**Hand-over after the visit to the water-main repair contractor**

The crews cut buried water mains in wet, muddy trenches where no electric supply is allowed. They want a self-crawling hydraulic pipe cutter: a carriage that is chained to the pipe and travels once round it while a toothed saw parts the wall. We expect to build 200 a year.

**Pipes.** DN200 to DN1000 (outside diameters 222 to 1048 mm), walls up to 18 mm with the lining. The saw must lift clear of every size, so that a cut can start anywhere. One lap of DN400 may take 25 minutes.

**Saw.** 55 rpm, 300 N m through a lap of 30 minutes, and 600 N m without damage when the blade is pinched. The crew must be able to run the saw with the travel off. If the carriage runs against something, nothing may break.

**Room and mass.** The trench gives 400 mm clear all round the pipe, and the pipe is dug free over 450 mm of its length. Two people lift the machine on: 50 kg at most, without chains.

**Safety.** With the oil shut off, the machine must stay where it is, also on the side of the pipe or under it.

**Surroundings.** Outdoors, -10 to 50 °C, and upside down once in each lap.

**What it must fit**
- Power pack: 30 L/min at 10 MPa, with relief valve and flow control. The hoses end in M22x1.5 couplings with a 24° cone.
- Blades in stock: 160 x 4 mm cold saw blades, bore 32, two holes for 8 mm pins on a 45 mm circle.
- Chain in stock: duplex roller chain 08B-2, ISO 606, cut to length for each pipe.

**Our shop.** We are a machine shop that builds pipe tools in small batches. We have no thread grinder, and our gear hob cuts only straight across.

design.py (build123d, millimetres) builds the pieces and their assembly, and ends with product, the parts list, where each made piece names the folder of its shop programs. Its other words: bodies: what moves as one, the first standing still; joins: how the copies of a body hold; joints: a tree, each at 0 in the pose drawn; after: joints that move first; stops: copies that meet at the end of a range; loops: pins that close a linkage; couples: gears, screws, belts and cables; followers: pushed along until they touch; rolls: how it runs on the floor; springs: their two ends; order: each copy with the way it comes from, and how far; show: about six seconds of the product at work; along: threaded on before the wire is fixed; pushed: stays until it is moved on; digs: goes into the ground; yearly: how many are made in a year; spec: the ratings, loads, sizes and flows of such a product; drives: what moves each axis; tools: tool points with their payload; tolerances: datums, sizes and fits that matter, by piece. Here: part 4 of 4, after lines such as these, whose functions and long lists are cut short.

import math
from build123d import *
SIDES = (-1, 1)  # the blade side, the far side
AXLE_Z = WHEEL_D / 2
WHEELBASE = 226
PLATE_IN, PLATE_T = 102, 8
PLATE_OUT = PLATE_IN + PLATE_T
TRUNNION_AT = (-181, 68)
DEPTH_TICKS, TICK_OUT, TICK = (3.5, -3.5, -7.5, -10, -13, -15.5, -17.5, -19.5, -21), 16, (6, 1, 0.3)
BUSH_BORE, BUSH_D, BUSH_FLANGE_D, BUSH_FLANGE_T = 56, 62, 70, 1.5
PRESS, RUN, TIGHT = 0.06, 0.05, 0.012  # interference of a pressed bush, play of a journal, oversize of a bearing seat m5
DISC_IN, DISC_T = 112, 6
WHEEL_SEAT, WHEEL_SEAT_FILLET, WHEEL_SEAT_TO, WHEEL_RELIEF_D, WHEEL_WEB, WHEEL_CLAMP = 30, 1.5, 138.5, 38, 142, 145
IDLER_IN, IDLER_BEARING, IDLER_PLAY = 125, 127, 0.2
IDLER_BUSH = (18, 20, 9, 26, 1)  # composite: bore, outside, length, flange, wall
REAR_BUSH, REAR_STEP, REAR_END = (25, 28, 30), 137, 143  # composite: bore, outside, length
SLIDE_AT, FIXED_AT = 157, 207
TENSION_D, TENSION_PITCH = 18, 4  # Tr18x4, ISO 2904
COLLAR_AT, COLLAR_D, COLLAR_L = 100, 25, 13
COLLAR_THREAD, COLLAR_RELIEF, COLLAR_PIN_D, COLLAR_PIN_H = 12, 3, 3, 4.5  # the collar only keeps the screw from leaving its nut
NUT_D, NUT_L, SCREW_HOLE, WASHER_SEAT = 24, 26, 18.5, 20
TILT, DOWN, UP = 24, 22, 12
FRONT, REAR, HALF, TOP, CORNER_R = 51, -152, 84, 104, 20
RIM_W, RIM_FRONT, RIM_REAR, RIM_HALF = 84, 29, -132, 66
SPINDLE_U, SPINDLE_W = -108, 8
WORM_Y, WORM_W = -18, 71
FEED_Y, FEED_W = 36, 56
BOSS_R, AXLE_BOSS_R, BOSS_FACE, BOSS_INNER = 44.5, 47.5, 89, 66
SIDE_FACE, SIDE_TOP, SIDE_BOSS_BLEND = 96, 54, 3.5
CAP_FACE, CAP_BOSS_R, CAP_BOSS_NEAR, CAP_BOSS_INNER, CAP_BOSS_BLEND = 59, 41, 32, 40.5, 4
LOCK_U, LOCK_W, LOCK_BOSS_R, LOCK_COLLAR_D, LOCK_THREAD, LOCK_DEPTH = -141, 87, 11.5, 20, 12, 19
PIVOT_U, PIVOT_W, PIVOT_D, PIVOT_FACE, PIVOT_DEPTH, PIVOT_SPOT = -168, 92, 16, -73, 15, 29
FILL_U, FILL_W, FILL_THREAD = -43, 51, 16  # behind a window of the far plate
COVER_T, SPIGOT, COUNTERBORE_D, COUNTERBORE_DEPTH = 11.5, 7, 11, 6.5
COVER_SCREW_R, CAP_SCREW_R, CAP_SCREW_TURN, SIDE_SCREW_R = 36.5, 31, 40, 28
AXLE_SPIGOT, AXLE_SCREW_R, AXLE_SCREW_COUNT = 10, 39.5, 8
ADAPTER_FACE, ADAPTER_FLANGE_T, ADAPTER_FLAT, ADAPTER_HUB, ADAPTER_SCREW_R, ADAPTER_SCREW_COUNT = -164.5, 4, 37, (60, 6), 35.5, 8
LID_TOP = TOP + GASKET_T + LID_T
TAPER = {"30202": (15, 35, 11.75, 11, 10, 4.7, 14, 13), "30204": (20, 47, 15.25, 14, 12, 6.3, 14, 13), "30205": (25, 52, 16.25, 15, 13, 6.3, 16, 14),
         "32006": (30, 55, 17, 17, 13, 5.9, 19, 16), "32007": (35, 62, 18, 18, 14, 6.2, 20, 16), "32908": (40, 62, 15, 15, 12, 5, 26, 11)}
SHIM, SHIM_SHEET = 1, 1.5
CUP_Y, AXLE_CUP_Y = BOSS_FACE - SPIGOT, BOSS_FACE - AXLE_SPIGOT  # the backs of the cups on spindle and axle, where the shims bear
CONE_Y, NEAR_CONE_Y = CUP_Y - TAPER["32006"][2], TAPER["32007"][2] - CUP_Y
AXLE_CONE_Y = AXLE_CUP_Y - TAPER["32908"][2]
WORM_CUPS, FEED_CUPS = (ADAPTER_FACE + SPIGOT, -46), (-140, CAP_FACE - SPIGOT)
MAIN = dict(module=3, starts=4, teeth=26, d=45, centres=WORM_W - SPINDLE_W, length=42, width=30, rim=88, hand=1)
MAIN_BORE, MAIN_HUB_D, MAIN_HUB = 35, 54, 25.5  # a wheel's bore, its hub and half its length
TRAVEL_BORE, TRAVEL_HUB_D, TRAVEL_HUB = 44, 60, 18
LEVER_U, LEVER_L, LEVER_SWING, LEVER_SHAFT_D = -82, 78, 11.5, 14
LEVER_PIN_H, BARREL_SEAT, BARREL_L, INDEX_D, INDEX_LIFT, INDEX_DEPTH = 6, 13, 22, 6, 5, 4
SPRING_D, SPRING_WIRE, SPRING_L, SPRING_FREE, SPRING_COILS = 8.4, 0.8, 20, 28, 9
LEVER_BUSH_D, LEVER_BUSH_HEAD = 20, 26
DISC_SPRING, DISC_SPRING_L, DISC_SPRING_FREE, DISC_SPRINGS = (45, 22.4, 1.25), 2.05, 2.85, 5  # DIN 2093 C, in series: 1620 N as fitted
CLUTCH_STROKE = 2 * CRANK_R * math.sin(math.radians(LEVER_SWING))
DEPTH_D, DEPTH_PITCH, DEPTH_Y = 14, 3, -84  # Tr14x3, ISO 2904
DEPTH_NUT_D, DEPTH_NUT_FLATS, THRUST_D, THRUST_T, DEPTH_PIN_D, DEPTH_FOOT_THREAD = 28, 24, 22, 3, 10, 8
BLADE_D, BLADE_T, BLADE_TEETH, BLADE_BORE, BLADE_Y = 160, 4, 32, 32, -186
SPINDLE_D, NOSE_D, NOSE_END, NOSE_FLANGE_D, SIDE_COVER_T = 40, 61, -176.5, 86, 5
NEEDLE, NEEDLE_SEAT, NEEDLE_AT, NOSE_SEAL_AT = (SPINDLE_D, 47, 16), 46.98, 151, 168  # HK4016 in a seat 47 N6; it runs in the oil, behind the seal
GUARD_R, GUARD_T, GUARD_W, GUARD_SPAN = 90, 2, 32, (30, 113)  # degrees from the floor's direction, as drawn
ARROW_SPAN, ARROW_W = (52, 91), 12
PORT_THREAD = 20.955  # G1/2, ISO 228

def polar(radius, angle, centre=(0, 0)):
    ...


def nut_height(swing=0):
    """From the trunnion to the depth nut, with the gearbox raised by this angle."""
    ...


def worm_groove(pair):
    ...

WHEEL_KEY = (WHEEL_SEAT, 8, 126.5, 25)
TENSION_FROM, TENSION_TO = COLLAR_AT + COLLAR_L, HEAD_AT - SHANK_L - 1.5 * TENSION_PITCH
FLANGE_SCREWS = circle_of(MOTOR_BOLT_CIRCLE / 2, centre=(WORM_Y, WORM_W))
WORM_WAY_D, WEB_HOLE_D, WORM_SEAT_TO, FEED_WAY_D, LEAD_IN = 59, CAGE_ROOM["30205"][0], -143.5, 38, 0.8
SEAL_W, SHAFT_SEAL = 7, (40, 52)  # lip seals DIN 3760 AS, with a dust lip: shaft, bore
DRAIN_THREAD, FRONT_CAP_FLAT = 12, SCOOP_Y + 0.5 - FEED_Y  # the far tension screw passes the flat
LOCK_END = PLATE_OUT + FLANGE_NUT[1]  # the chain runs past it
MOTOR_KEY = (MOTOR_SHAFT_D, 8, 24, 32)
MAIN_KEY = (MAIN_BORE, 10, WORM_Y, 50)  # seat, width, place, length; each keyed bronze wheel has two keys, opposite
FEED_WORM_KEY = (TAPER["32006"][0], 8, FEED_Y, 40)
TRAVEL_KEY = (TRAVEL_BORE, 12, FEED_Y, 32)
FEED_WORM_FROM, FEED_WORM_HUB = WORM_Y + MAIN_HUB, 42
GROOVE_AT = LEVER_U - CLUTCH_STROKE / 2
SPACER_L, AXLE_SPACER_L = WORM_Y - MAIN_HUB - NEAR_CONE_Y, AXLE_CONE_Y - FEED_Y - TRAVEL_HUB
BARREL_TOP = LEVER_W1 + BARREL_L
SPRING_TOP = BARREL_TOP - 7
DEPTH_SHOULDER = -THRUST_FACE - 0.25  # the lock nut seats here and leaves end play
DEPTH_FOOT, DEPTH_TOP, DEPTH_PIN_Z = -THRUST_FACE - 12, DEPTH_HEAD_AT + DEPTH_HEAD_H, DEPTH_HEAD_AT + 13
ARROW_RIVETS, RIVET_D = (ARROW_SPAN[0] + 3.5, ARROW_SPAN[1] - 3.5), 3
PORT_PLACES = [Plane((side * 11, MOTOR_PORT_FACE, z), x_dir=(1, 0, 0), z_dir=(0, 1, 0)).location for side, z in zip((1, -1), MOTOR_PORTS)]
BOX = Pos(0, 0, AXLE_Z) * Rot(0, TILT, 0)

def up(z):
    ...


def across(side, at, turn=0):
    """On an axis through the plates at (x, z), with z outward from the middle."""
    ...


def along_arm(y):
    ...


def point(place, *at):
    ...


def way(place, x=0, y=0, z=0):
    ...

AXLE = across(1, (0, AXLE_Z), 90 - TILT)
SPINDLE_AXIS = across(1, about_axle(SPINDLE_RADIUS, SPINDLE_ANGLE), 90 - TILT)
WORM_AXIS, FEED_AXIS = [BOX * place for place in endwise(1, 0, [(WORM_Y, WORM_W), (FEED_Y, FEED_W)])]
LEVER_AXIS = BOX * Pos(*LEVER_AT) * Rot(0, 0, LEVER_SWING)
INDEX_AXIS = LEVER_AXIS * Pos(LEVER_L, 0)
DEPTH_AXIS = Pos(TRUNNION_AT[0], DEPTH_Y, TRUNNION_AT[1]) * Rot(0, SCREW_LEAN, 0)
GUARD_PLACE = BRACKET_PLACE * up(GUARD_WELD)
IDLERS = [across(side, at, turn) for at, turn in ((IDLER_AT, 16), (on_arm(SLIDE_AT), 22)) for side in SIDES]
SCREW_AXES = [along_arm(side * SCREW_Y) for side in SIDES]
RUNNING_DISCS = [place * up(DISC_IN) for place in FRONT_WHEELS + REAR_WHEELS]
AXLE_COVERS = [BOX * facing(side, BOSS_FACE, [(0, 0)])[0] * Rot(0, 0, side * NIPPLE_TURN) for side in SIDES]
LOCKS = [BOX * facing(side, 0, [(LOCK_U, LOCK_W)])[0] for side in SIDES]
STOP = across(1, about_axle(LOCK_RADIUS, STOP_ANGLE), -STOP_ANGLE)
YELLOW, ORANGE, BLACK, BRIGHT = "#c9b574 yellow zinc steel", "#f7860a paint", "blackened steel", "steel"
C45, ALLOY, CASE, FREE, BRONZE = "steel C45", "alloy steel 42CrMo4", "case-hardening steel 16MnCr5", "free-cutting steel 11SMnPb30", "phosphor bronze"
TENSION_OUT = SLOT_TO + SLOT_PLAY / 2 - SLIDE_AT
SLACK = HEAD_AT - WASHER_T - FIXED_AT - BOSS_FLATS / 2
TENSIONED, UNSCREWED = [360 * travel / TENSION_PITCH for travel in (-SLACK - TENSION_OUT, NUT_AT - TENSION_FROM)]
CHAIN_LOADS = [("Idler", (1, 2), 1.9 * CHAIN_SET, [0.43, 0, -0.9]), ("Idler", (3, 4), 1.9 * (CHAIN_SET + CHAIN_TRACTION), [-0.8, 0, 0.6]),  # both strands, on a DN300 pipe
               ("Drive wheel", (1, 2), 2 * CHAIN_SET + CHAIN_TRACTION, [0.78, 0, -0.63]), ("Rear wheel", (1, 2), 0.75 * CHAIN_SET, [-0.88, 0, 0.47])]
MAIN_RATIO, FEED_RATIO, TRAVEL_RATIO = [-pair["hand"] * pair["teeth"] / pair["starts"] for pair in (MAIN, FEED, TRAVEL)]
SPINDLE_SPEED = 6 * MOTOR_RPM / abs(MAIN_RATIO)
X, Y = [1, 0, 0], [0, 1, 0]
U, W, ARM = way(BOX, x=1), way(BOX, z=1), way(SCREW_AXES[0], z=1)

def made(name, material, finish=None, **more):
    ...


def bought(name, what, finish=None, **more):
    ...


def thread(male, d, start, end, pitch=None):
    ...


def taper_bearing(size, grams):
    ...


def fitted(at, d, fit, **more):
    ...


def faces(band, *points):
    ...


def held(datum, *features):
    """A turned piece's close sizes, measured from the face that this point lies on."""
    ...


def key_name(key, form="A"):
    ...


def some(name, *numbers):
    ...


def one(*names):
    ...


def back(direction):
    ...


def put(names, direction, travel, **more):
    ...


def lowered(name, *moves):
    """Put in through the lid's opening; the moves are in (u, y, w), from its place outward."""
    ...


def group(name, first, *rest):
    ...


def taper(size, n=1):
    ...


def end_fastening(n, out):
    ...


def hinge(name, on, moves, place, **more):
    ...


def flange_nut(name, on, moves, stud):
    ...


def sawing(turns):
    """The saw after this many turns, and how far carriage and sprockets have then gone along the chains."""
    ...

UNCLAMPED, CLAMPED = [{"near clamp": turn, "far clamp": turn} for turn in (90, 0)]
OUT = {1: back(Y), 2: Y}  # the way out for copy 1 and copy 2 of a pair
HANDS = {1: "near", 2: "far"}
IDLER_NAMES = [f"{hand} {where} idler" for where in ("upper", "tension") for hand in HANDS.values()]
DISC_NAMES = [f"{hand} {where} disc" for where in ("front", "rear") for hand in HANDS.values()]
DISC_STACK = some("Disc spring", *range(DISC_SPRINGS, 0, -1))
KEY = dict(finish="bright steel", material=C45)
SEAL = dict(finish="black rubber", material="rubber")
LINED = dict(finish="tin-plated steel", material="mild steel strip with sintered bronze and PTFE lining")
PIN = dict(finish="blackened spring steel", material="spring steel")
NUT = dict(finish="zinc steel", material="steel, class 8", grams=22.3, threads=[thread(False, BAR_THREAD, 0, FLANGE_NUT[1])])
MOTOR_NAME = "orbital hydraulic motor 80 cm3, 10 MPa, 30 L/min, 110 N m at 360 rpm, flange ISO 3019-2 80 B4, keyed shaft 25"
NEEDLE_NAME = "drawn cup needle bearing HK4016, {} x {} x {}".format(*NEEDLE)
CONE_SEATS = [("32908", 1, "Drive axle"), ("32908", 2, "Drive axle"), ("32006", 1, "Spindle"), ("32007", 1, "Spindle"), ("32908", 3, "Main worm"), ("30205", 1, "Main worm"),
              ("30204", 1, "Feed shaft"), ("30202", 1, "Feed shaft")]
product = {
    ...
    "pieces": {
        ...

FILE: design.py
        **made("Tension nut", BRONZE), **made("Tension screw", C45, YELLOW, threads=[thread(True, COLLAR_THREAD, COLLAR_AT, TENSION_FROM - COLLAR_RELIEF)]), **made("Tension washer", C45, YELLOW),
        **made("Screw collar", FREE, YELLOW, threads=[thread(False, COLLAR_THREAD, 0, COLLAR_L)]),
        **made("Housing", "aluminium A356", ORANGE), **made("Lid", "aluminium A356", ORANGE), **made("Lid gasket", "rubber NBR", "black rubber"),
        **made("Data plate", "aluminium 5052-H32", "aluminium"), **made("Shift plate", "aluminium 5052-H32", "aluminium"), **made("Arrow plate", "aluminium 5052-H32", "#f2b01e paint"),
        **made("Axle cover", C45, ORANGE), **made("Spindle cap", C45, BLACK), **made("Front cap", C45, BLACK), **made("Spindle nose", C45, BLACK),
        **made("Side cover", "mild steel S235", BLACK), **made("Motor adapter", C45, BLACK), **made("Cup ring", C45, BLACK),
        **made("Cover shim", "steel DC01", BRIGHT), **made("Spindle cap shim", "steel DC01", BRIGHT), **made("Cap shim", "steel DC01", BRIGHT),
        **made("Main worm", CASE, BRIGHT), **made("Feed worm", CASE, BRIGHT), **made("Feed shaft", CASE, BRIGHT), **made("Clutch sleeve", CASE, BRIGHT),
        **made("Clutch hub", CASE, BRIGHT), **made("Overload ring", CASE, BRIGHT), **made("Lever bush", BRONZE),
        # The blanks of the main and the travel wheel are spun aluminium bronze CuAl10Fe5Ni5
        **made("Main worm wheel", "bronze CuAl10"), **made("Feed worm wheel", BRONZE), **made("Travel worm wheel", "bronze CuAl10"),
        **made("Spindle", ALLOY, "zinc steel"), **made("Drive axle", ALLOY, BRIGHT), **made("Spacer sleeve", C45, BRIGHT), **made("Axle spacer", C45, BRIGHT), **made("End plate", C45, BRIGHT),
        **made("Blade spacer", C45, "zinc steel"), **made("Blade flange", C45, YELLOW),
        **made("Shift shaft", C45, "zinc steel"), **made("Lever", C45, "zinc steel"), **made("Index barrel", FREE, YELLOW), **made("Index pin", C45, YELLOW),
        **made("Index knob", FREE, YELLOW), **made("Index spring", "spring steel"),
        **made("Trunnion bar", C45, YELLOW), **made("Depth screw", ALLOY, BLACK, threads=[thread(True, DEPTH_FOOT_THREAD, DEPTH_FOOT, DEPTH_SHOULDER - 2.2)]), **made("Depth nut", BRONZE),
        **made("Depth head", C45, YELLOW), **made("Thrust washer", BRONZE),
        **made("Lock stud", C45, BLACK, threads=[thread(True, LOCK_THREAD, SIDE_FACE - LOCK_DEPTH, SIDE_FACE - 3), thread(True, LOCK_THREAD, PLATE_OUT, LOCK_END)]),
        **made("Depth stop", ALLOY, BLACK, threads=[thread(True, LOCK_THREAD, PLATE_OUT, LOCK_END)]),
        **made("Guard bracket", "structural steel S355", YELLOW), **made("Guard", "mild steel S235", YELLOW),
        **bought("Bar nut", "serrated flange nut M12, class 8, zinc plated, DIN 6923", **NUT), **bought("Clamp nut", "flange nut M12, smooth, class 8, zinc plated, DIN 6923", **NUT),
        **bought("Stop nut", "flange nut M12, smooth, class 8, zinc plated, DIN 6923", **NUT), **bought("Blade nut", "ISO4032 M20", "zinc steel"), **bought("Depth screw lock nut", "ISO7040 M8", "zinc steel"),
        **bought("Stub screw", "ISO4762 M5x12", BLACK), **bought("End screw", "ISO4762 M8x20", BLACK), **bought("Lid screw", "ISO4762 M6x16", BLACK),
        **bought("Cover screw", "ISO4762 M6x16", BLACK), **bought("Motor screw", "ISO4762 M8x30", BLACK), **bought("Guard screw", "ISO4762 M4x16", BLACK),
        **bought("Nose screw", "ISO4762 M6x16", BLACK), **bought("Side cover screw", "ISO10642 M5x12", BLACK), **bought("Barrel set screw", "ISO4026 M4x4", BLACK),
        **bought("Spring washer", "spring lock washer M8, DIN 127 B, 8.1 x 14.8 x 2", **PIN), **bought("Adapter screw", "ISO4762 M4x12", BLACK),
        **bought("Grease nipple", "grease nipple M6, DIN 71412 A, straight", "zinc steel", material="steel", grams=3.1, threads=[thread(True, 6, 0, -5.5)]), **bought("Grease plug", "ISO4026 M4x4", BLACK),
        **bought("Wheel bush", "wrapped composite bush {} x {} x {}".format(*REAR_BUSH), **LINED, grams=28),
        **bought("Idler bush", "flanged composite bush {} x {} x 12, cut to {}, flange {}".format(*IDLER_BUSH), **LINED, grams=5.6),
        **{f"Nose bearing {part}": {"bought": NEEDLE_NAME, "material": "bearing steel 100Cr6", "finish": "ground steel", "grams": g} for part, g in (("cup", 25), ("needles", 14))},
        **bought("Disc spring", "disc spring DIN 2093 C, {} x {} x {}, 1890 N, free height {}".format(*DISC_SPRING, DISC_SPRING_FREE), **PIN),
        **bought("Hub circlip", "shaft circlip DIN 471 22 x 1.2, groove 21 x 1.3", **PIN, flexible=True), **bought("Overload pin", "slotted spring pin ISO 8752 5 x 40", **PIN),
        **taper_bearing("32006", (56, 114)), **taper_bearing("32007", (74, 150)), **taper_bearing("32908", (56, 104)),
        **taper_bearing("30205", (48, 102)), **taper_bearing("30204", (40, 80)), **taper_bearing("30202", (16, 34)),
        **bought("Feed circlip", "bore circlip DIN 472 35 x 1.5, groove 37 x 1.6", **PIN, flexible=True), **bought("End cap", "sealing end cap 35 x 7, nbr on steel", **SEAL, grams=9),
        **bought("Collar pin", "slotted spring pin ISO 8752 3 x 24", **PIN), **bought("Lever pin", "slotted spring pin ISO 8752 4 x 20", **PIN),
        **bought("Head pin", "slotted spring pin ISO 8752 4 x 18", **PIN), **bought("Knob pin", "slotted spring pin ISO 8752 2 x 14", **PIN),
        **bought("Shift dowel", "hardened dowel pin 8 m6 x 28, steel, ISO 8734", "ground steel", material="hardened steel, 60 HRC", grams=11),
        **bought("Drive pin", "hardened dowel pin 8 m6 x 12, steel, ISO 8734", "ground steel", material="hardened steel, 60 HRC", grams=4.7),
        **bought("Drive stud", "grooved pin with round head ISO 8746 2 x 4", "zinc steel", material="steel"), **bought("Rivet", "RIVET 3x2.5", "aluminium"),
        **bought("Motor key", key_name(MOTOR_KEY), **KEY), **bought("Main wheel key", key_name(MAIN_KEY, "AB"), **KEY), **bought("Feed worm key", key_name(FEED_WORM_KEY), **KEY),
        **bought("Travel wheel key", key_name(TRAVEL_KEY), **KEY), **bought("Wheel key", key_name(WHEEL_KEY), **KEY),
        **bought("Cover O-ring", "ORING 59x2"), **bought("Spindle cap O-ring", "ORING 52x2"), **bought("Cap O-ring", "ORING 44x2"), **bought("Port O-ring", "ORING 22x2"), **bought("Lever O-ring", "ORING 11x2"),
        **{name: {"bought": "rotary shaft seal {} x {} x 7, type AS with dust lip, nbr".format(*SHAFT_SEAL), **SEAL, "grams": 14} for name in ("Axle seal", "Spindle seal", "Input seal")},
        **bought("Fill ring", "copper sealing ring DIN 7603 16 x 20 x 1.5", "copper", material="copper"), **bought("Drain ring", "copper sealing ring DIN 7603 12 x 15.5 x 1.5", "copper", material="copper"),
        **bought("Fill plug", "screw plug DIN908 M16x1.5, steel, hexagon socket 8", "zinc steel", material="mild steel S235", threads=[thread(True, FILL_THREAD, -2.25, -12, 1.5)]),
        **bought("Drain plug", "screw plug DIN910 M12x1.5, steel, hexagon head 13", "zinc steel", material="mild steel S235", threads=[thread(True, DRAIN_THREAD, -2.25, -12, 1.5)]),
        **bought("Motor", MOTOR_NAME, ORANGE, material="cast iron", grams=5200, threads=[thread(False, PORT_THREAD, point(place, 0, 0, 0), point(place, 0, 0, -15), 1.814) for place in PORT_PLACES]),
        **bought("Motor shaft", MOTOR_NAME, "ground steel", material=ALLOY, grams=650),
        **bought("Hose elbow", "hydraulic swivel elbow G1/2 x M22x1.5, 250 bar", YELLOW, material="steel", grams=170, threads=[thread(True, PORT_THREAD, 0, -13, 1.814)]),
        **bought("Saw blade", "carbide-tipped cold saw blade 160 x 32 x 4, 32 teeth, pin holes 2/8/45", "ground steel", material="tool steel O1", grams=520),
    },
    "bodies": {
        "frame": one("Top bar"),
        "gearbox": one("Housing", "Lid gasket", "Lid", "Data plate", "Shift plate", "Spindle cap", "Front cap", "Spindle nose", "Side cover", "Motor adapter", "Cap O-ring", "Port O-ring", "Spindle seal", "Input seal",
                       "Spindle cap shim", "Spindle cap O-ring", "Cap shim", "Feed circlip", "End cap", "Fill ring", "Fill plug", "Drain ring", "Drain plug", "Motor", "Guard bracket", "Guard", "Arrow plate", "Bearing 30205 cup", "Bearing 30204 cup", "Bearing 30202 cup",
                       "Bearing 32007 cup", "Bearing 32006 cup", "Nose bearing cup", "Cup ring", "Lever bush", "Guard screw")
        + [f"{name}-{n + 1}" for name, count in {"Lid screw": 8, "Drive stud": 6, "Axle cover": 2, "Cover screw": 24, "Nose screw": 6, "Side cover screw": 2, "Cover O-ring": 4, "Adapter screw": 8, "Axle seal": 2,
                                                 "Bearing 32908 cup": 3, "Grease nipple": 2, "Grease plug": 2, "Motor screw": 4, "Hose elbow": 2, "Lock stud": 2, "Cover shim": 4, "Rivet": 2}.items() for n in range(count)],
        "main worm": one("Main worm", "Motor shaft", "Motor key", "Bearing 30205 cone") + ["Bearing 32908 cone-3"],
        "spindle": one("Spindle", "Main worm wheel", "Feed worm", "Main wheel key", "Feed worm key", "End plate", "Saw blade", "Blade spacer", "Blade flange", "Blade nut", "Bearing 32007 cone", "Nose bearing needles")
        + one("Spacer sleeve", "Bearing 32006 cone") + some("Drive pin", 1, 2) + ["Main wheel key-2", "Spring washer-9", "End screw-9"],
        "feed wheel": one("Feed worm wheel"),
        "feed shaft": one("Feed shaft", "Bearing 30204 cone", "Bearing 30202 cone", "Clutch hub", "Hub circlip", "Overload ring", "Overload pin") + DISC_STACK,
        "clutch sleeve": one("Clutch sleeve"),
        "drive axle": one("Drive axle", "Travel worm wheel", "Axle spacer") + [c for name in ("Travel wheel key", "Drive wheel", "Wheel key", "Bearing 32908 cone") for c in some(name, 1, 2)]
        + [c for name in ("End washer", "Spring washer", "End screw") for c in some(name, 7, 8)],
        "lever": one("Shift shaft", "Shift dowel", "Lever O-ring", "Lever", "Lever pin", "Index barrel", "Barrel set screw", "Index spring"),
        "index knob": one("Index pin", "Index knob", "Knob pin"),
        "trunnion": one("Trunnion bar"),
        "depth screw": one("Depth screw", "Depth head", "Head pin", "Depth screw lock nut") + some("Thrust washer", 1, 2),
        "depth nut": one("Depth nut"),
        "depth stop": one("Depth stop"),
        "stop nut": one("Stop nut"),
        "slide": one("Slide bar") + some("Tension nut", 1, 2) + [c for name in ("End washer", "Spring washer", "End screw") for c in some(name, 3, 4)],
        **{f"{hand} tension screw": [f"{name}-{n}" for name in ("Tension screw", "Tension washer", "Screw collar", "Collar pin")] for n, hand in HANDS.items()},
        **{f"{hand} clamp nut": [f"Clamp nut-{n}"] for n, hand in HANDS.items()},
        **{f"{hand} rear wheel": [f"Rear wheel-{n}", f"Wheel bush-{n}"] for n, hand in HANDS.items()},
        **{name: [f"Running disc-{n}", f"Disc bush-{n}"] for n, name in enumerate(DISC_NAMES, 1)},
        **{name: [f"Idler-{n}", *some("Idler bush", 2 * n - 1, 2 * n)] for n, name in enumerate(IDLER_NAMES, 1)},
    },
    "joins": [
        *[[f"{inner}-{n}", f"{outer}-{m or n}", "press"] for n in HANDS for inner, outer, m in (("Pivot bush", "Side plate", 0), ("Stub ring", "Idler stub", 0), ("Tension nut", "Slide bar", 1), ("Tension screw", "Tension washer", 0), ("Collar pin", "Screw collar", 0), ("Axle seal", "Axle cover", 0))],
        *[[*one(inner, outer), "press"] for inner, outer in (("Spindle seal", "Spindle nose"), ("Input seal", "Motor adapter"), ("End cap", "Housing"), ("Shift dowel", "Shift shaft"), ("Lever pin", "Lever"), ("Knob pin", "Index knob"), ("Head pin", "Depth head"))],
        *[[f"Bearing {size} cone-{n}", f"{shaft}-1", "press"] for size, n, shaft in CONE_SEATS],
        *[[name, "Spindle-1", "press"] for name in ("Feed worm-1", *some("Drive pin", 1, 2))],
        *[[*one(inner, outer), "press"] for inner, outer in (("Nose bearing cup", "Spindle nose"), ("Overload pin", "Feed shaft"), ("Lever bush", "Lid"))],
        ["Guard bracket-1", "Spindle nose-1", "clamp"],
        *[[f"Idler bush-{n}", f"Idler-{(n + 1) // 2}", "press"] for n in range(1, 9)],
        *[[f"Disc bush-{n}", f"Running disc-{n}", "press"] for n in range(1, 5)], *[[f"Wheel bush-{n}", f"Rear wheel-{n}", "press"] for n in HANDS],
        *[[stud, "Lid-1", "press"] for stud in some("Drive stud", *range(1, 7))],
        ["Guard-1", "Guard bracket-1", "weld"],  # a MIG fillet inside the guard
        # The lock studs, the set screws and the screws of gearbox, spindle, stubs and guard are set with medium thread lock, which is no join here
    ],
    "joints": [
        # Raised to its stop, the blade clears a DN200 pipe by 6 and a DN250 by 13; DN150 takes a blade of 140, which cuts 10 deep. The depth stop ends the way down.
        hinge("depth", "frame", "gearbox", AXLE, range=[-DOWN, UP], after=UNCLAMPED, holds_by=["Clamp nut-1", "Side plate-1"]),
        hinge("spindle", "gearbox", "spindle", SPINDLE_AXIS),
        hinge("motor", "gearbox", "main worm", WORM_AXIS * up(SPINDLE_U)),
        hinge("feed wheel", "gearbox", "feed wheel", FEED_AXIS * up(SPINDLE_U)),
        hinge("feed shaft", "gearbox", "feed shaft", FEED_AXIS),
        hinge("travel", "gearbox", "drive axle", AXLE),
        hinge("clutch lever", "gearbox", "lever", LEVER_AXIS * up(LID_TOP), range=[-2 * LEVER_SWING, 0], after={"index knob": INDEX_LIFT}, holds_by=["Index pin-1", "Lid-1"]),
        {**hinge("index knob", "lever", "index knob", INDEX_AXIS * up(BARREL_TOP), range=[0, INDEX_LIFT]), "type": "slide"},
        {**hinge("clutch", "feed shaft", "clutch sleeve", FEED_AXIS * up(GROOVE_AT), range=[-0.5, CLUTCH_STROKE + 0.5]), "type": "slide"},
        hinge("trunnion", "frame", "trunnion", across(1, TRUNNION_AT)),
        hinge("depth screw", "trunnion", "depth screw", DEPTH_AXIS),
        {**hinge("depth nut", "trunnion", "depth nut", DEPTH_AXIS * up(nut_height()), range=[nut_height(swing) - nut_height() for swing in (-DOWN, UP)], after=UNCLAMPED), "type": "slide"},
        hinge("depth stop", "frame", "depth stop", AXLE * up(PLATE_IN), range=[0, DOWN + UP], after={**UNCLAMPED, "depth": UP, "stop nut": 90}, holds_by=["Stop nut-1", "Side plate-2"]),
        # The screws are draw bolts: the chains pull the slide in until the washers bear on the fixed bar, and turning them clockwise draws it out.
        # With the blade up, the drain plug leaves the slide the outer 59 of its slot, which takes up 118 of chain. The screws are worked by turns; here the near one leads
        {**hinge("take-up", "frame", "slide", along_arm(0) * up(SLIDE_AT), range=[-SLACK, TENSION_OUT], holds_by="load"), "type": "slide"},
        *[{**hinge(f"{hand} tension", "slide", f"{hand} tension screw", SCREW_AXES[n - 1] * up(SLIDE_AT), range=[TENSIONED, UNSCREWED], **({"after": {"near tension": TENSIONED}} if n == 2 else {})),
           "type": "screw", "pitch": TENSION_PITCH} for n, hand in HANDS.items()],
        *[flange_nut(f"{hand} clamp", "gearbox", f"{hand} clamp nut", LOCKS[n - 1]) for n, hand in HANDS.items()], flange_nut("stop nut", "depth stop", "stop nut", STOP),
        *[hinge(f"{hand} rear wheel", "frame", f"{hand} rear wheel", across(1, (-WHEELBASE, AXLE_Z)) * up(SIDES[n - 1] * (WHEEL_WEB - REAR_BUSH[2] / 2))) for n, hand in HANDS.items()],
        *[{**hinge(name, on, name, place * up(DISC_T / 2)), "axis": Y} for name, on, place in zip(DISC_NAMES, ["drive axle", "drive axle", "near rear wheel", "far rear wheel"], RUNNING_DISCS)],
        *[hinge(name, "frame" if "upper" in name else "slide", name, place * up(IDLER_BEARING + IDLER_BUSH[2])) for name, place in zip(IDLER_NAMES, IDLERS)],
    ],
    "loops": [{"between": ["depth nut", "gearbox"], "at": point(DEPTH_AXIS, 0, PIVOT_FACE - DEPTH_Y + PIVOT_DEPTH / 2, nut_height()), "axis": Y}],
    "couples": [
        {"follows": "motor", "drive": "spindle", "ratio": MAIN_RATIO, "between": ["Main worm-1", "Main worm wheel-1"]},
        {"follows": "feed wheel", "drive": "spindle", "ratio": 1 / FEED_RATIO, "between": ["Feed worm wheel-1", "Feed worm-1"]},
        {"follows": "feed shaft", "drive": "feed wheel", "ratio": 1, "between": ["Clutch sleeve-1", "Feed worm wheel-1"]},  # only while the dogs are in
        {"follows": "travel", "drive": "feed shaft", "ratio": 1 / TRAVEL_RATIO, "between": ["Travel worm wheel-1", "Feed shaft-1"]},
        {"follows": "depth screw", "drive": "depth nut", "ratio": -360 / DEPTH_PITCH, "between": ["Depth screw-1", "Depth nut-1"]},  # the spanner turns the screw, and the nut follows
    ],
    "followers": [{"joint": "clutch", "between": ["Clutch sleeve-1", "Shift dowel-1"], "pushed": True}, {"joint": "take-up", "between": ["Tension washer-1", "Fixed bar-1"], "pushed": True}],
    "stops": [
        {"joint": "depth", "at": -DOWN, "between": ["Lock stud-2", "Depth stop-1"]},
        {"joint": "depth", "at": UP, "between": ["Lock stud-1", "Side plate-1"]},
        {"joint": "depth stop", "at": 0, "between": ["Depth stop-1", "Side plate-2"]},
        {"joint": "depth stop", "at": DOWN + UP, "between": ["Depth stop-1", "Lock stud-2"]},
        *[{"joint": "clutch lever", "at": at, "between": ["Lever-1", "Lid-1"]} for at in (0, -2 * LEVER_SWING)],
        {"joint": "index knob", "at": 0, "between": ["Index knob-1", "Index barrel-1"]},
        {"joint": "index knob", "at": INDEX_LIFT, "between": ["Index pin-1", "Index barrel-1"]},
        {"joint": "take-up", "at": TENSION_OUT, "between": ["Slide bar-1", "Side plate-1"]},
        {"joint": "take-up", "at": -SLACK, "between": ["Tension washer-1", "Fixed bar-1"]},
    ],
    "springs": [{"copy": "Index spring-1", "from": ["lever", point(INDEX_AXIS, 0, 0, SPRING_TOP)], "to": ["index knob", point(INDEX_AXIS, 0, 0, SPRING_TOP - SPRING_L)]}],
    # Supply: oil at 30 L/min from a separate power pack, which carries the flow control, the stop and a relief valve set to 10 MPa; its two hoses end at the elbows, or from DN500 up at a valve block that limits the pressure by the pipe's size.
    # The one motor drives the saw 6.5 to 1, and from the saw's spindle the travel 270 to 1. The gearbox is sealed, two thirds full with 1.7 L of gear oil. There are no electrics.
    # Rated is what the worm set bears through one lap of 30 minutes, at 5 MPa, which warms the box by 37 K; a usual cut takes 70 N m.
    # Peak is a pinched blade on the relief valve: 110 N m x 6.5 x 0.83.
    "drives": [{"joint": "spindle", "by": ["Motor-1", "Motor shaft-1"], "rated": 300, "peak": 600, "speed": SPINDLE_SPEED}],
    "tools": [{"on": "Saw blade-1", "at": point(SPINDLE_AXIS, 0, 0, BLADE_Y - BLADE_T / 2), "payload_kg": 0}],
    "rolls": {"along": X, "wheels": [[name, f"Running disc-{n}"] for n, name in enumerate(DISC_NAMES, 1)]},
    "digs": ["Saw blade-1"],
    "order": [
        {"put": ["Housing-1"]},
        # main worm: its cones are pressed on at the bench, and it goes in over its wheel, which lies in the belly until the spindle lifts it into mesh
        put("Bearing 30205 cup-1", back(U), 150),
        lowered("Main worm wheel-1", (11, 0, -1), (0, 20, 0), (6, 0, 0), (0, 37, 0), (8, 0, 11), (0, 0, 170)),
        group("main worm", "Main worm-1", put("Bearing 30205 cone-1", U, 30), put("Bearing 32908 cone-3", back(U), 40)),
        put("@main worm", back(U), 150, lead=worm_groove(MAIN)["lead"], at=point(WORM_AXIS, 0, 0, SPINDLE_U), aside={"Main worm wheel-1": way(BOX, 1.5, 0, -4.6)}),
        put("Bearing 32908 cup-3", back(U), 50), put("Cover shim-4", back(U), 40),
        group("adapter", "Motor adapter-1", put("Input seal-1", U, 20), put("Cover O-ring-4", U, 20)), put("@adapter", back(U), 40), put(some("Adapter screw", *range(1, 9)), back(U), 40),
        # spindle: the window in the side shows the marks of the worm on its wheel, by which the nose's shim is ground
        group("nose", "Spindle nose-1", put(one("Nose bearing cup", "Nose bearing needles"), back(Y), 40), put("Spindle seal-1", back(Y), 20), put("Cover O-ring-3", Y, 20)),
        group("spindle", "Spindle-1", put(some("Drive pin", 1, 2), back(Y), 20), put("@nose", Y, 290), put("Cover shim-3", Y, 190), put(taper("32007"), Y, 190), put("Spacer sleeve-1", Y, 170),
              put(one("Main wheel key", "Feed worm key"), W, 20), put("Main wheel key-2", back(W), 20)),
        put("@spindle", back(Y), 200), put(some("Nose screw", *range(1, 7)), back(Y), 100), put("Feed worm-1", Y, 110), put(taper("32006"), Y, 50),
        put("End plate-1", Y, 30), put("Spring washer-9", Y, 30), put("End screw-9", Y, 40), put("Spindle cap shim-1", Y, 30),
        group("spindle cap", "Spindle cap-1", put("Spindle cap O-ring-1", back(Y), 20)), put("@spindle cap", Y, 30), put(some("Cover screw", *range(17, 21)), Y, 30),
        put("Port O-ring-1", back(Y), 20), put("Side cover-1", back(Y), 150), put(some("Side cover screw", 1, 2), back(Y), 30),
        # feed shaft and drive axle
        lowered("Travel worm wheel-1", (-16, 0, 6), (0, 0, 170)),
        lowered("Feed worm wheel-1", (0, 0, 90)),  # its throat rests on the feed worm
        group("feed shaft", "Feed shaft-1", put("Bearing 30204 cone-1", U, 30), *[put(name, back(U), 130) for name in DISC_STACK + one("Overload ring", "Clutch hub", "Hub circlip")],
              put("Overload pin-1", W, 50), put("Clutch sleeve-1", back(U), 90)),
        put("@feed shaft", U, 220, aside={"Travel worm wheel-1": way(BOX, 0, -FEED_Y, -3)}), put("Bearing 30204 cup-1", U, 40), put("Cap shim-1", U, 30),
        put(taper("30202"), back(U), 60), *[put(name, back(U), 50) for name in one("Cup ring", "Feed circlip", "End cap")],
        group("front cap", "Front cap-1", put("Cap O-ring-1", back(U), 20), put("Drain ring-1", U, 20), put("Drain plug-1", U, 30)), put("@front cap", U, 30), put(some("Cover screw", *range(21, 25)), U, 30),
        group("drive axle", "Drive axle-1", put("Travel wheel key-1", W, 20), put("Travel wheel key-2", back(W), 20)), put("@drive axle", back(Y), 250), put("Axle spacer-1", Y, 110),
        *[step for n, out in OUT.items() for step in (
            put(taper("32908", n), out, 100), put(f"Cover shim-{n}", out, 80),
            group(f"axle cover {n}", f"Axle cover-{n}", put(f"Axle seal-{n}", back(out), 20), put(f"Cover O-ring-{n}", back(out), 20), put(f"Grease plug-{n}", out, 20),
                  put(f"Grease nipple-{n}", way(AXLE_COVERS[n - 1], x=1), 20)),
            put(f"@axle cover {n}", out, 80), put(some("Cover screw", *range(8 * n - 7, 8 * n + 1)), out, 30), put(f"Lock stud-{n}", out, 30))],
        # motor
        group("motor", one("Motor", "Motor shaft"), put("Motor key-1", back(W), 20), put("Hose elbow-1", Y, 60), put("Hose elbow-2", Y, 60)), put("@motor", back(U), 60),
        *[lowered(f"Motor screw-{n}", (-33, 0, 0), (0, 0, math.copysign(80, w - WORM_W))) for n, (_, w) in enumerate(FLANGE_SCREWS, 1)],
        # lid
        group("crank", "Shift shaft-1", put("Shift dowel-1", back(W), 20), put("Lever O-ring-1", W, 40)),
        group("index", "Index pin-1", put("Index spring-1", W, 50), put("Index barrel-1", W, 60), put("Index knob-1", W, 20), put("Knob pin-1", way(LEVER_AXIS, y=-1), 30)),
        group("lid", "Lid-1", put(one("Data plate", "Shift plate"), W, 20), put(some("Drive stud", *range(1, 7)), W, 20), put("Lever bush-1", back(W), 30), put("@crank", back(W), 50), put("Lever-1", W, 30),
              put("Lever pin-1", way(LEVER_AXIS, y=-1), 30), put("@index", W, 30), put("Barrel set screw-1", way(LEVER_AXIS, y=-1), 20)),
        put("Lid gasket-1", W, 20), put("@lid", W, 70), put(some("Lid screw", *range(1, 9)), W, 30), put("Fill ring-1", Y, 20), put("Fill plug-1", Y, 30),
        # depth screw and frame
        group("depth screw", "Depth screw-1", put("Depth nut-1", way(DEPTH_AXIS, z=1), 100, lead=DEPTH_PITCH, at=point(DEPTH_AXIS, 0, 0, 0)), put("Depth head-1", way(DEPTH_AXIS, z=1), 40),
              put("Head pin-1", way(DEPTH_AXIS, x=1), 30), *[put(name, way(DEPTH_AXIS, z=-1), 60) for name in ("Thrust washer-1", "Trunnion bar-1", "Thrust washer-2", "Depth screw lock nut-1")]),
        put("@depth screw", back(Y), 230),
        *[group(f"plate {n}", f"Side plate-{n}", put(f"Pivot bush-{n}", back(out), 20), put(f"Idler stub-{n}", out, 20), put(some("Stub screw", *range(4 * n - 3, 4 * n + 1)), out, 30), put(f"Stub ring-{n}", out, 40),
                *([put("Depth stop-1", back(Y), 40), put("Stop nut-1", Y, 30)] if n == 2 else [])) for n, out in OUT.items()],
        *[group(f"tension screw {n}", f"Tension screw-{n}", put(f"Tension washer-{n}", back(ARM), 200)) for n in HANDS],
        group("tensioner", "Slide bar-1", put(some("Tension nut", 1, 2), back(ARM), 40), put("Fixed bar-1", ARM, 40),
              *[put(f"@tension screw {n}", ARM, 150, lead=TENSION_PITCH, at=point(SCREW_AXES[n - 1], 0, 0, SLIDE_AT)) for n in HANDS],
              put(some("Screw collar", 1, 2), back(ARM), 20), *[put(f"Collar pin-{n}", out, 40) for n, out in OUT.items()]),
        put("@plate 2", Y, 60), {"put": ["@tensioner"], "path": [[0, -46, 0], [150 * v for v in ARM]]}, put(one("Top bar", "Rear axle"), back(Y), 300), put("@plate 1", back(Y), 150),
        *[step for n, out in OUT.items() for step in (
            put(some("Bar nut", n, n + 2) + [f"Clamp nut-{n}"], out, 30),
            # wheels
            *[group(f"disc {k}", f"Running disc-{k}", put(f"Disc bush-{k}", back(out), 20)) for k in (n, n + 2)],
            group(f"drive wheel {n}", f"Drive wheel-{n}", put(f"@disc {n}", back(out), 20)),
            put(f"Wheel key-{n}", W, 20), put(f"@drive wheel {n}", out, 50), *end_fastening(6 + n, out),
            group(f"rear wheel {n}", f"Rear wheel-{n}", put(f"Wheel bush-{n}", back(out), 40), put(f"@disc {n + 2}", back(out), 20)),
            put(f"Wheel spacer-{n}", out, 40), put(f"@rear wheel {n}", out, 50), *end_fastening(4 + n, out))],
        *[step for n, out in zip(range(1, 5), [*OUT.values()] * 2) for step in (
            group(f"idler {n}", f"Idler-{n}", put(f"Idler bush-{2 * n - 1}", back(out), 20), put(f"Idler bush-{2 * n}", out, 20)), put(f"@idler {n}", out, 40), *end_fastening(n, out))],
        # guard and blade
        group("guard", "Guard bracket-1", put("Guard-1", way(GUARD_PLACE, *polar(1, sum(GUARD_SPAN) / 2)), 30), put("Arrow plate-1", way(GUARD_PLACE, *polar(1, sum(ARROW_SPAN) / 2)), 30),
              *[put(f"Rivet-{n}", way(GUARD_PLACE, *polar(1, angle)), 20) for n, angle in enumerate(ARROW_RIVETS, 1)]),
        put("@guard", back(Y), 80), put("Guard screw-1", [0, 0, 1], 30),
        *[put(name, back(Y), 70) for name in ("Saw blade-1", "Blade spacer-1", "Blade flange-1", "Blade nut-1")],
    ],
    "show": [
        {"move": {f"{hand} tension": TENSIONED + 360 for hand in HANDS.values()}, "seconds": 1},
        {"move": UNCLAMPED, "seconds": 0.3},
        {"move": {"depth": UP}, "seconds": 0.5},
        {"move": {"depth": DEPTH_TICKS[-3], **sawing(2)}, "seconds": 1.3, "steady": True},
        {"move": {**CLAMPED, **sawing(2.5)}, "seconds": 0.3, "steady": True},
        {"move": sawing(32), "seconds": 2.5, "steady": True},
        {"move": {"index knob": INDEX_LIFT}, "seconds": 0.3},
        {"move": {"clutch lever": -2 * LEVER_SWING}, "seconds": 0.4},
        {"move": {"index knob": 0}, "seconds": 0.2},
    ],
    "spec": {
        "grams": 47000, "size": [580, 390, 290],
        "use": "outdoor", "celsius": [-10, 50],
        "loads": [{"joint": "spindle", "newton_metres": 600}, {"joint": "travel", "newton_metres": 240}, {"on": "Saw blade-1", "newtons": 3000, "way": [0, 0, 1], "at": point(SPINDLE_AXIS, 0, 0, BLADE_Y - BLADE_T / 2)},
                  *[{"on": copy, "newtons": newtons, "way": pull} for name, numbers, newtons, pull in CHAIN_LOADS for copy in some(name, *numbers)],
                  {"in": "Motor-1", "bar": 100}, *[{"in": name, "bar": 0.5} for name in one("Housing", "Lid", "Side cover")]],  # the oil bath only warms up: the motor has its own shaft seal
    },

    "tolerances": {
        "Housing": {"general": "ISO 2768-mK", "datums": [[(FRONT + RIM_FRONT) / 2, -FEED_Y, TOP], [0, -AXLE_CUP_Y, 0], [SPINDLE_U, -BOSS_FACE, SPINDLE_W + COVER_SCREW_R]],
                    "features": [fitted((u, y, w), TAPER[size][1], "H7", position=0.03) for size, u, y, w in (
                        ("32908", 0, -AXLE_CUP_Y, 0), ("32908", 0, AXLE_CUP_Y, 0), ("32007", SPINDLE_U, -CUP_Y, SPINDLE_W), ("32006", SPINDLE_U, CUP_Y, SPINDLE_W),
                        ("32908", WORM_CUPS[0], WORM_Y, WORM_W), ("30205", WORM_CUPS[1] - 5, WORM_Y, WORM_W), ("30202", FEED_CUPS[0] + 5, FEED_Y, FEED_W), ("30204", FEED_CUPS[1], FEED_Y, FEED_W))]
                    + faces(0.05, *[(u, side * BOSS_FACE, w + COVER_SCREW_R) for u, w in ((0, 0), (SPINDLE_U, SPINDLE_W)) for side in SIDES], (ADAPTER_FACE, WORM_Y, WORM_W + ADAPTER_SCREW_R),
                            (WORM_CUPS[1], WORM_Y, WORM_W + WEB_HOLE_D / 2 + 2), (CAP_FACE, FEED_Y, FEED_W + CAP_SCREW_R))},
        # With the bearings' widths, these lengths keep every shim within 0.4 of its size as drawn
        **{name: held((0, d / 2 + 3, y - hub), fitted((0, 0, y), d, "H7"), *faces(0.03, (0, d / 2 + 3, y + hub)))
           for name, y, d, hub in (("Main worm wheel", WORM_Y, MAIN_BORE, MAIN_HUB), ("Travel worm wheel", FEED_Y, TRAVEL_BORE, TRAVEL_HUB))},
        **{name: held((0, d / 2 + 2, start), *faces(0.03, (0, d / 2 + 2, end)))
           for name, d, start, end in (("Spacer sleeve", MAIN_BORE, 0, SPACER_L), ("Axle spacer", TRAVEL_BORE, 0, AXLE_SPACER_L), ("Feed worm", FEED_WORM_KEY[0], FEED_WORM_FROM, CONE_Y),
                                       ("Drive axle", TRAVEL_BORE, -AXLE_CONE_Y, FEED_Y - TRAVEL_HUB))},
        **{name: held((0, TAPER[size][1] / 2 + 1, 0), *faces(0.03, (0, TAPER[size][1] / 2 - 1.5, SHIM - length)), *more)
           for name, size, length, *more in (("Axle cover", "32908", AXLE_SPIGOT), ("Motor adapter", "32908", SPIGOT), ("Spindle cap", "32006", SPIGOT), ("Front cap", "30204", SPIGOT),
                                             ("Spindle nose", "32007", SPIGOT, fitted((0, 0, NEEDLE_AT + NEEDLE[2] / 2 - BOSS_FACE), NEEDLE_SEAT, "JS6")))},
        "Spindle": {"general": "ISO 2768-mK", "features": [fitted((0, 0, -NEEDLE_AT - NEEDLE[2] / 2), SPINDLE_D, "h6")]},
        "Lever bush": {"general": "ISO 2768-mK", "features": [{"at": [0, 0, LID_TOP], "d": LEVER_BUSH_D + PRESS, "size": "js7"}]},
        "Tension nut": {"general": "ISO 2768-mK", "features": [{"at": [0, 0, NUT_L / 2], "d": NUT_D + PRESS, "size": "js7"}]},
        "Pivot bush": {"general": "ISO 2768-mK", "features": [{"at": [0, 0, PLATE_T / 2], "d": BUSH_D + PRESS, "size": "js7"}]},
    },
}
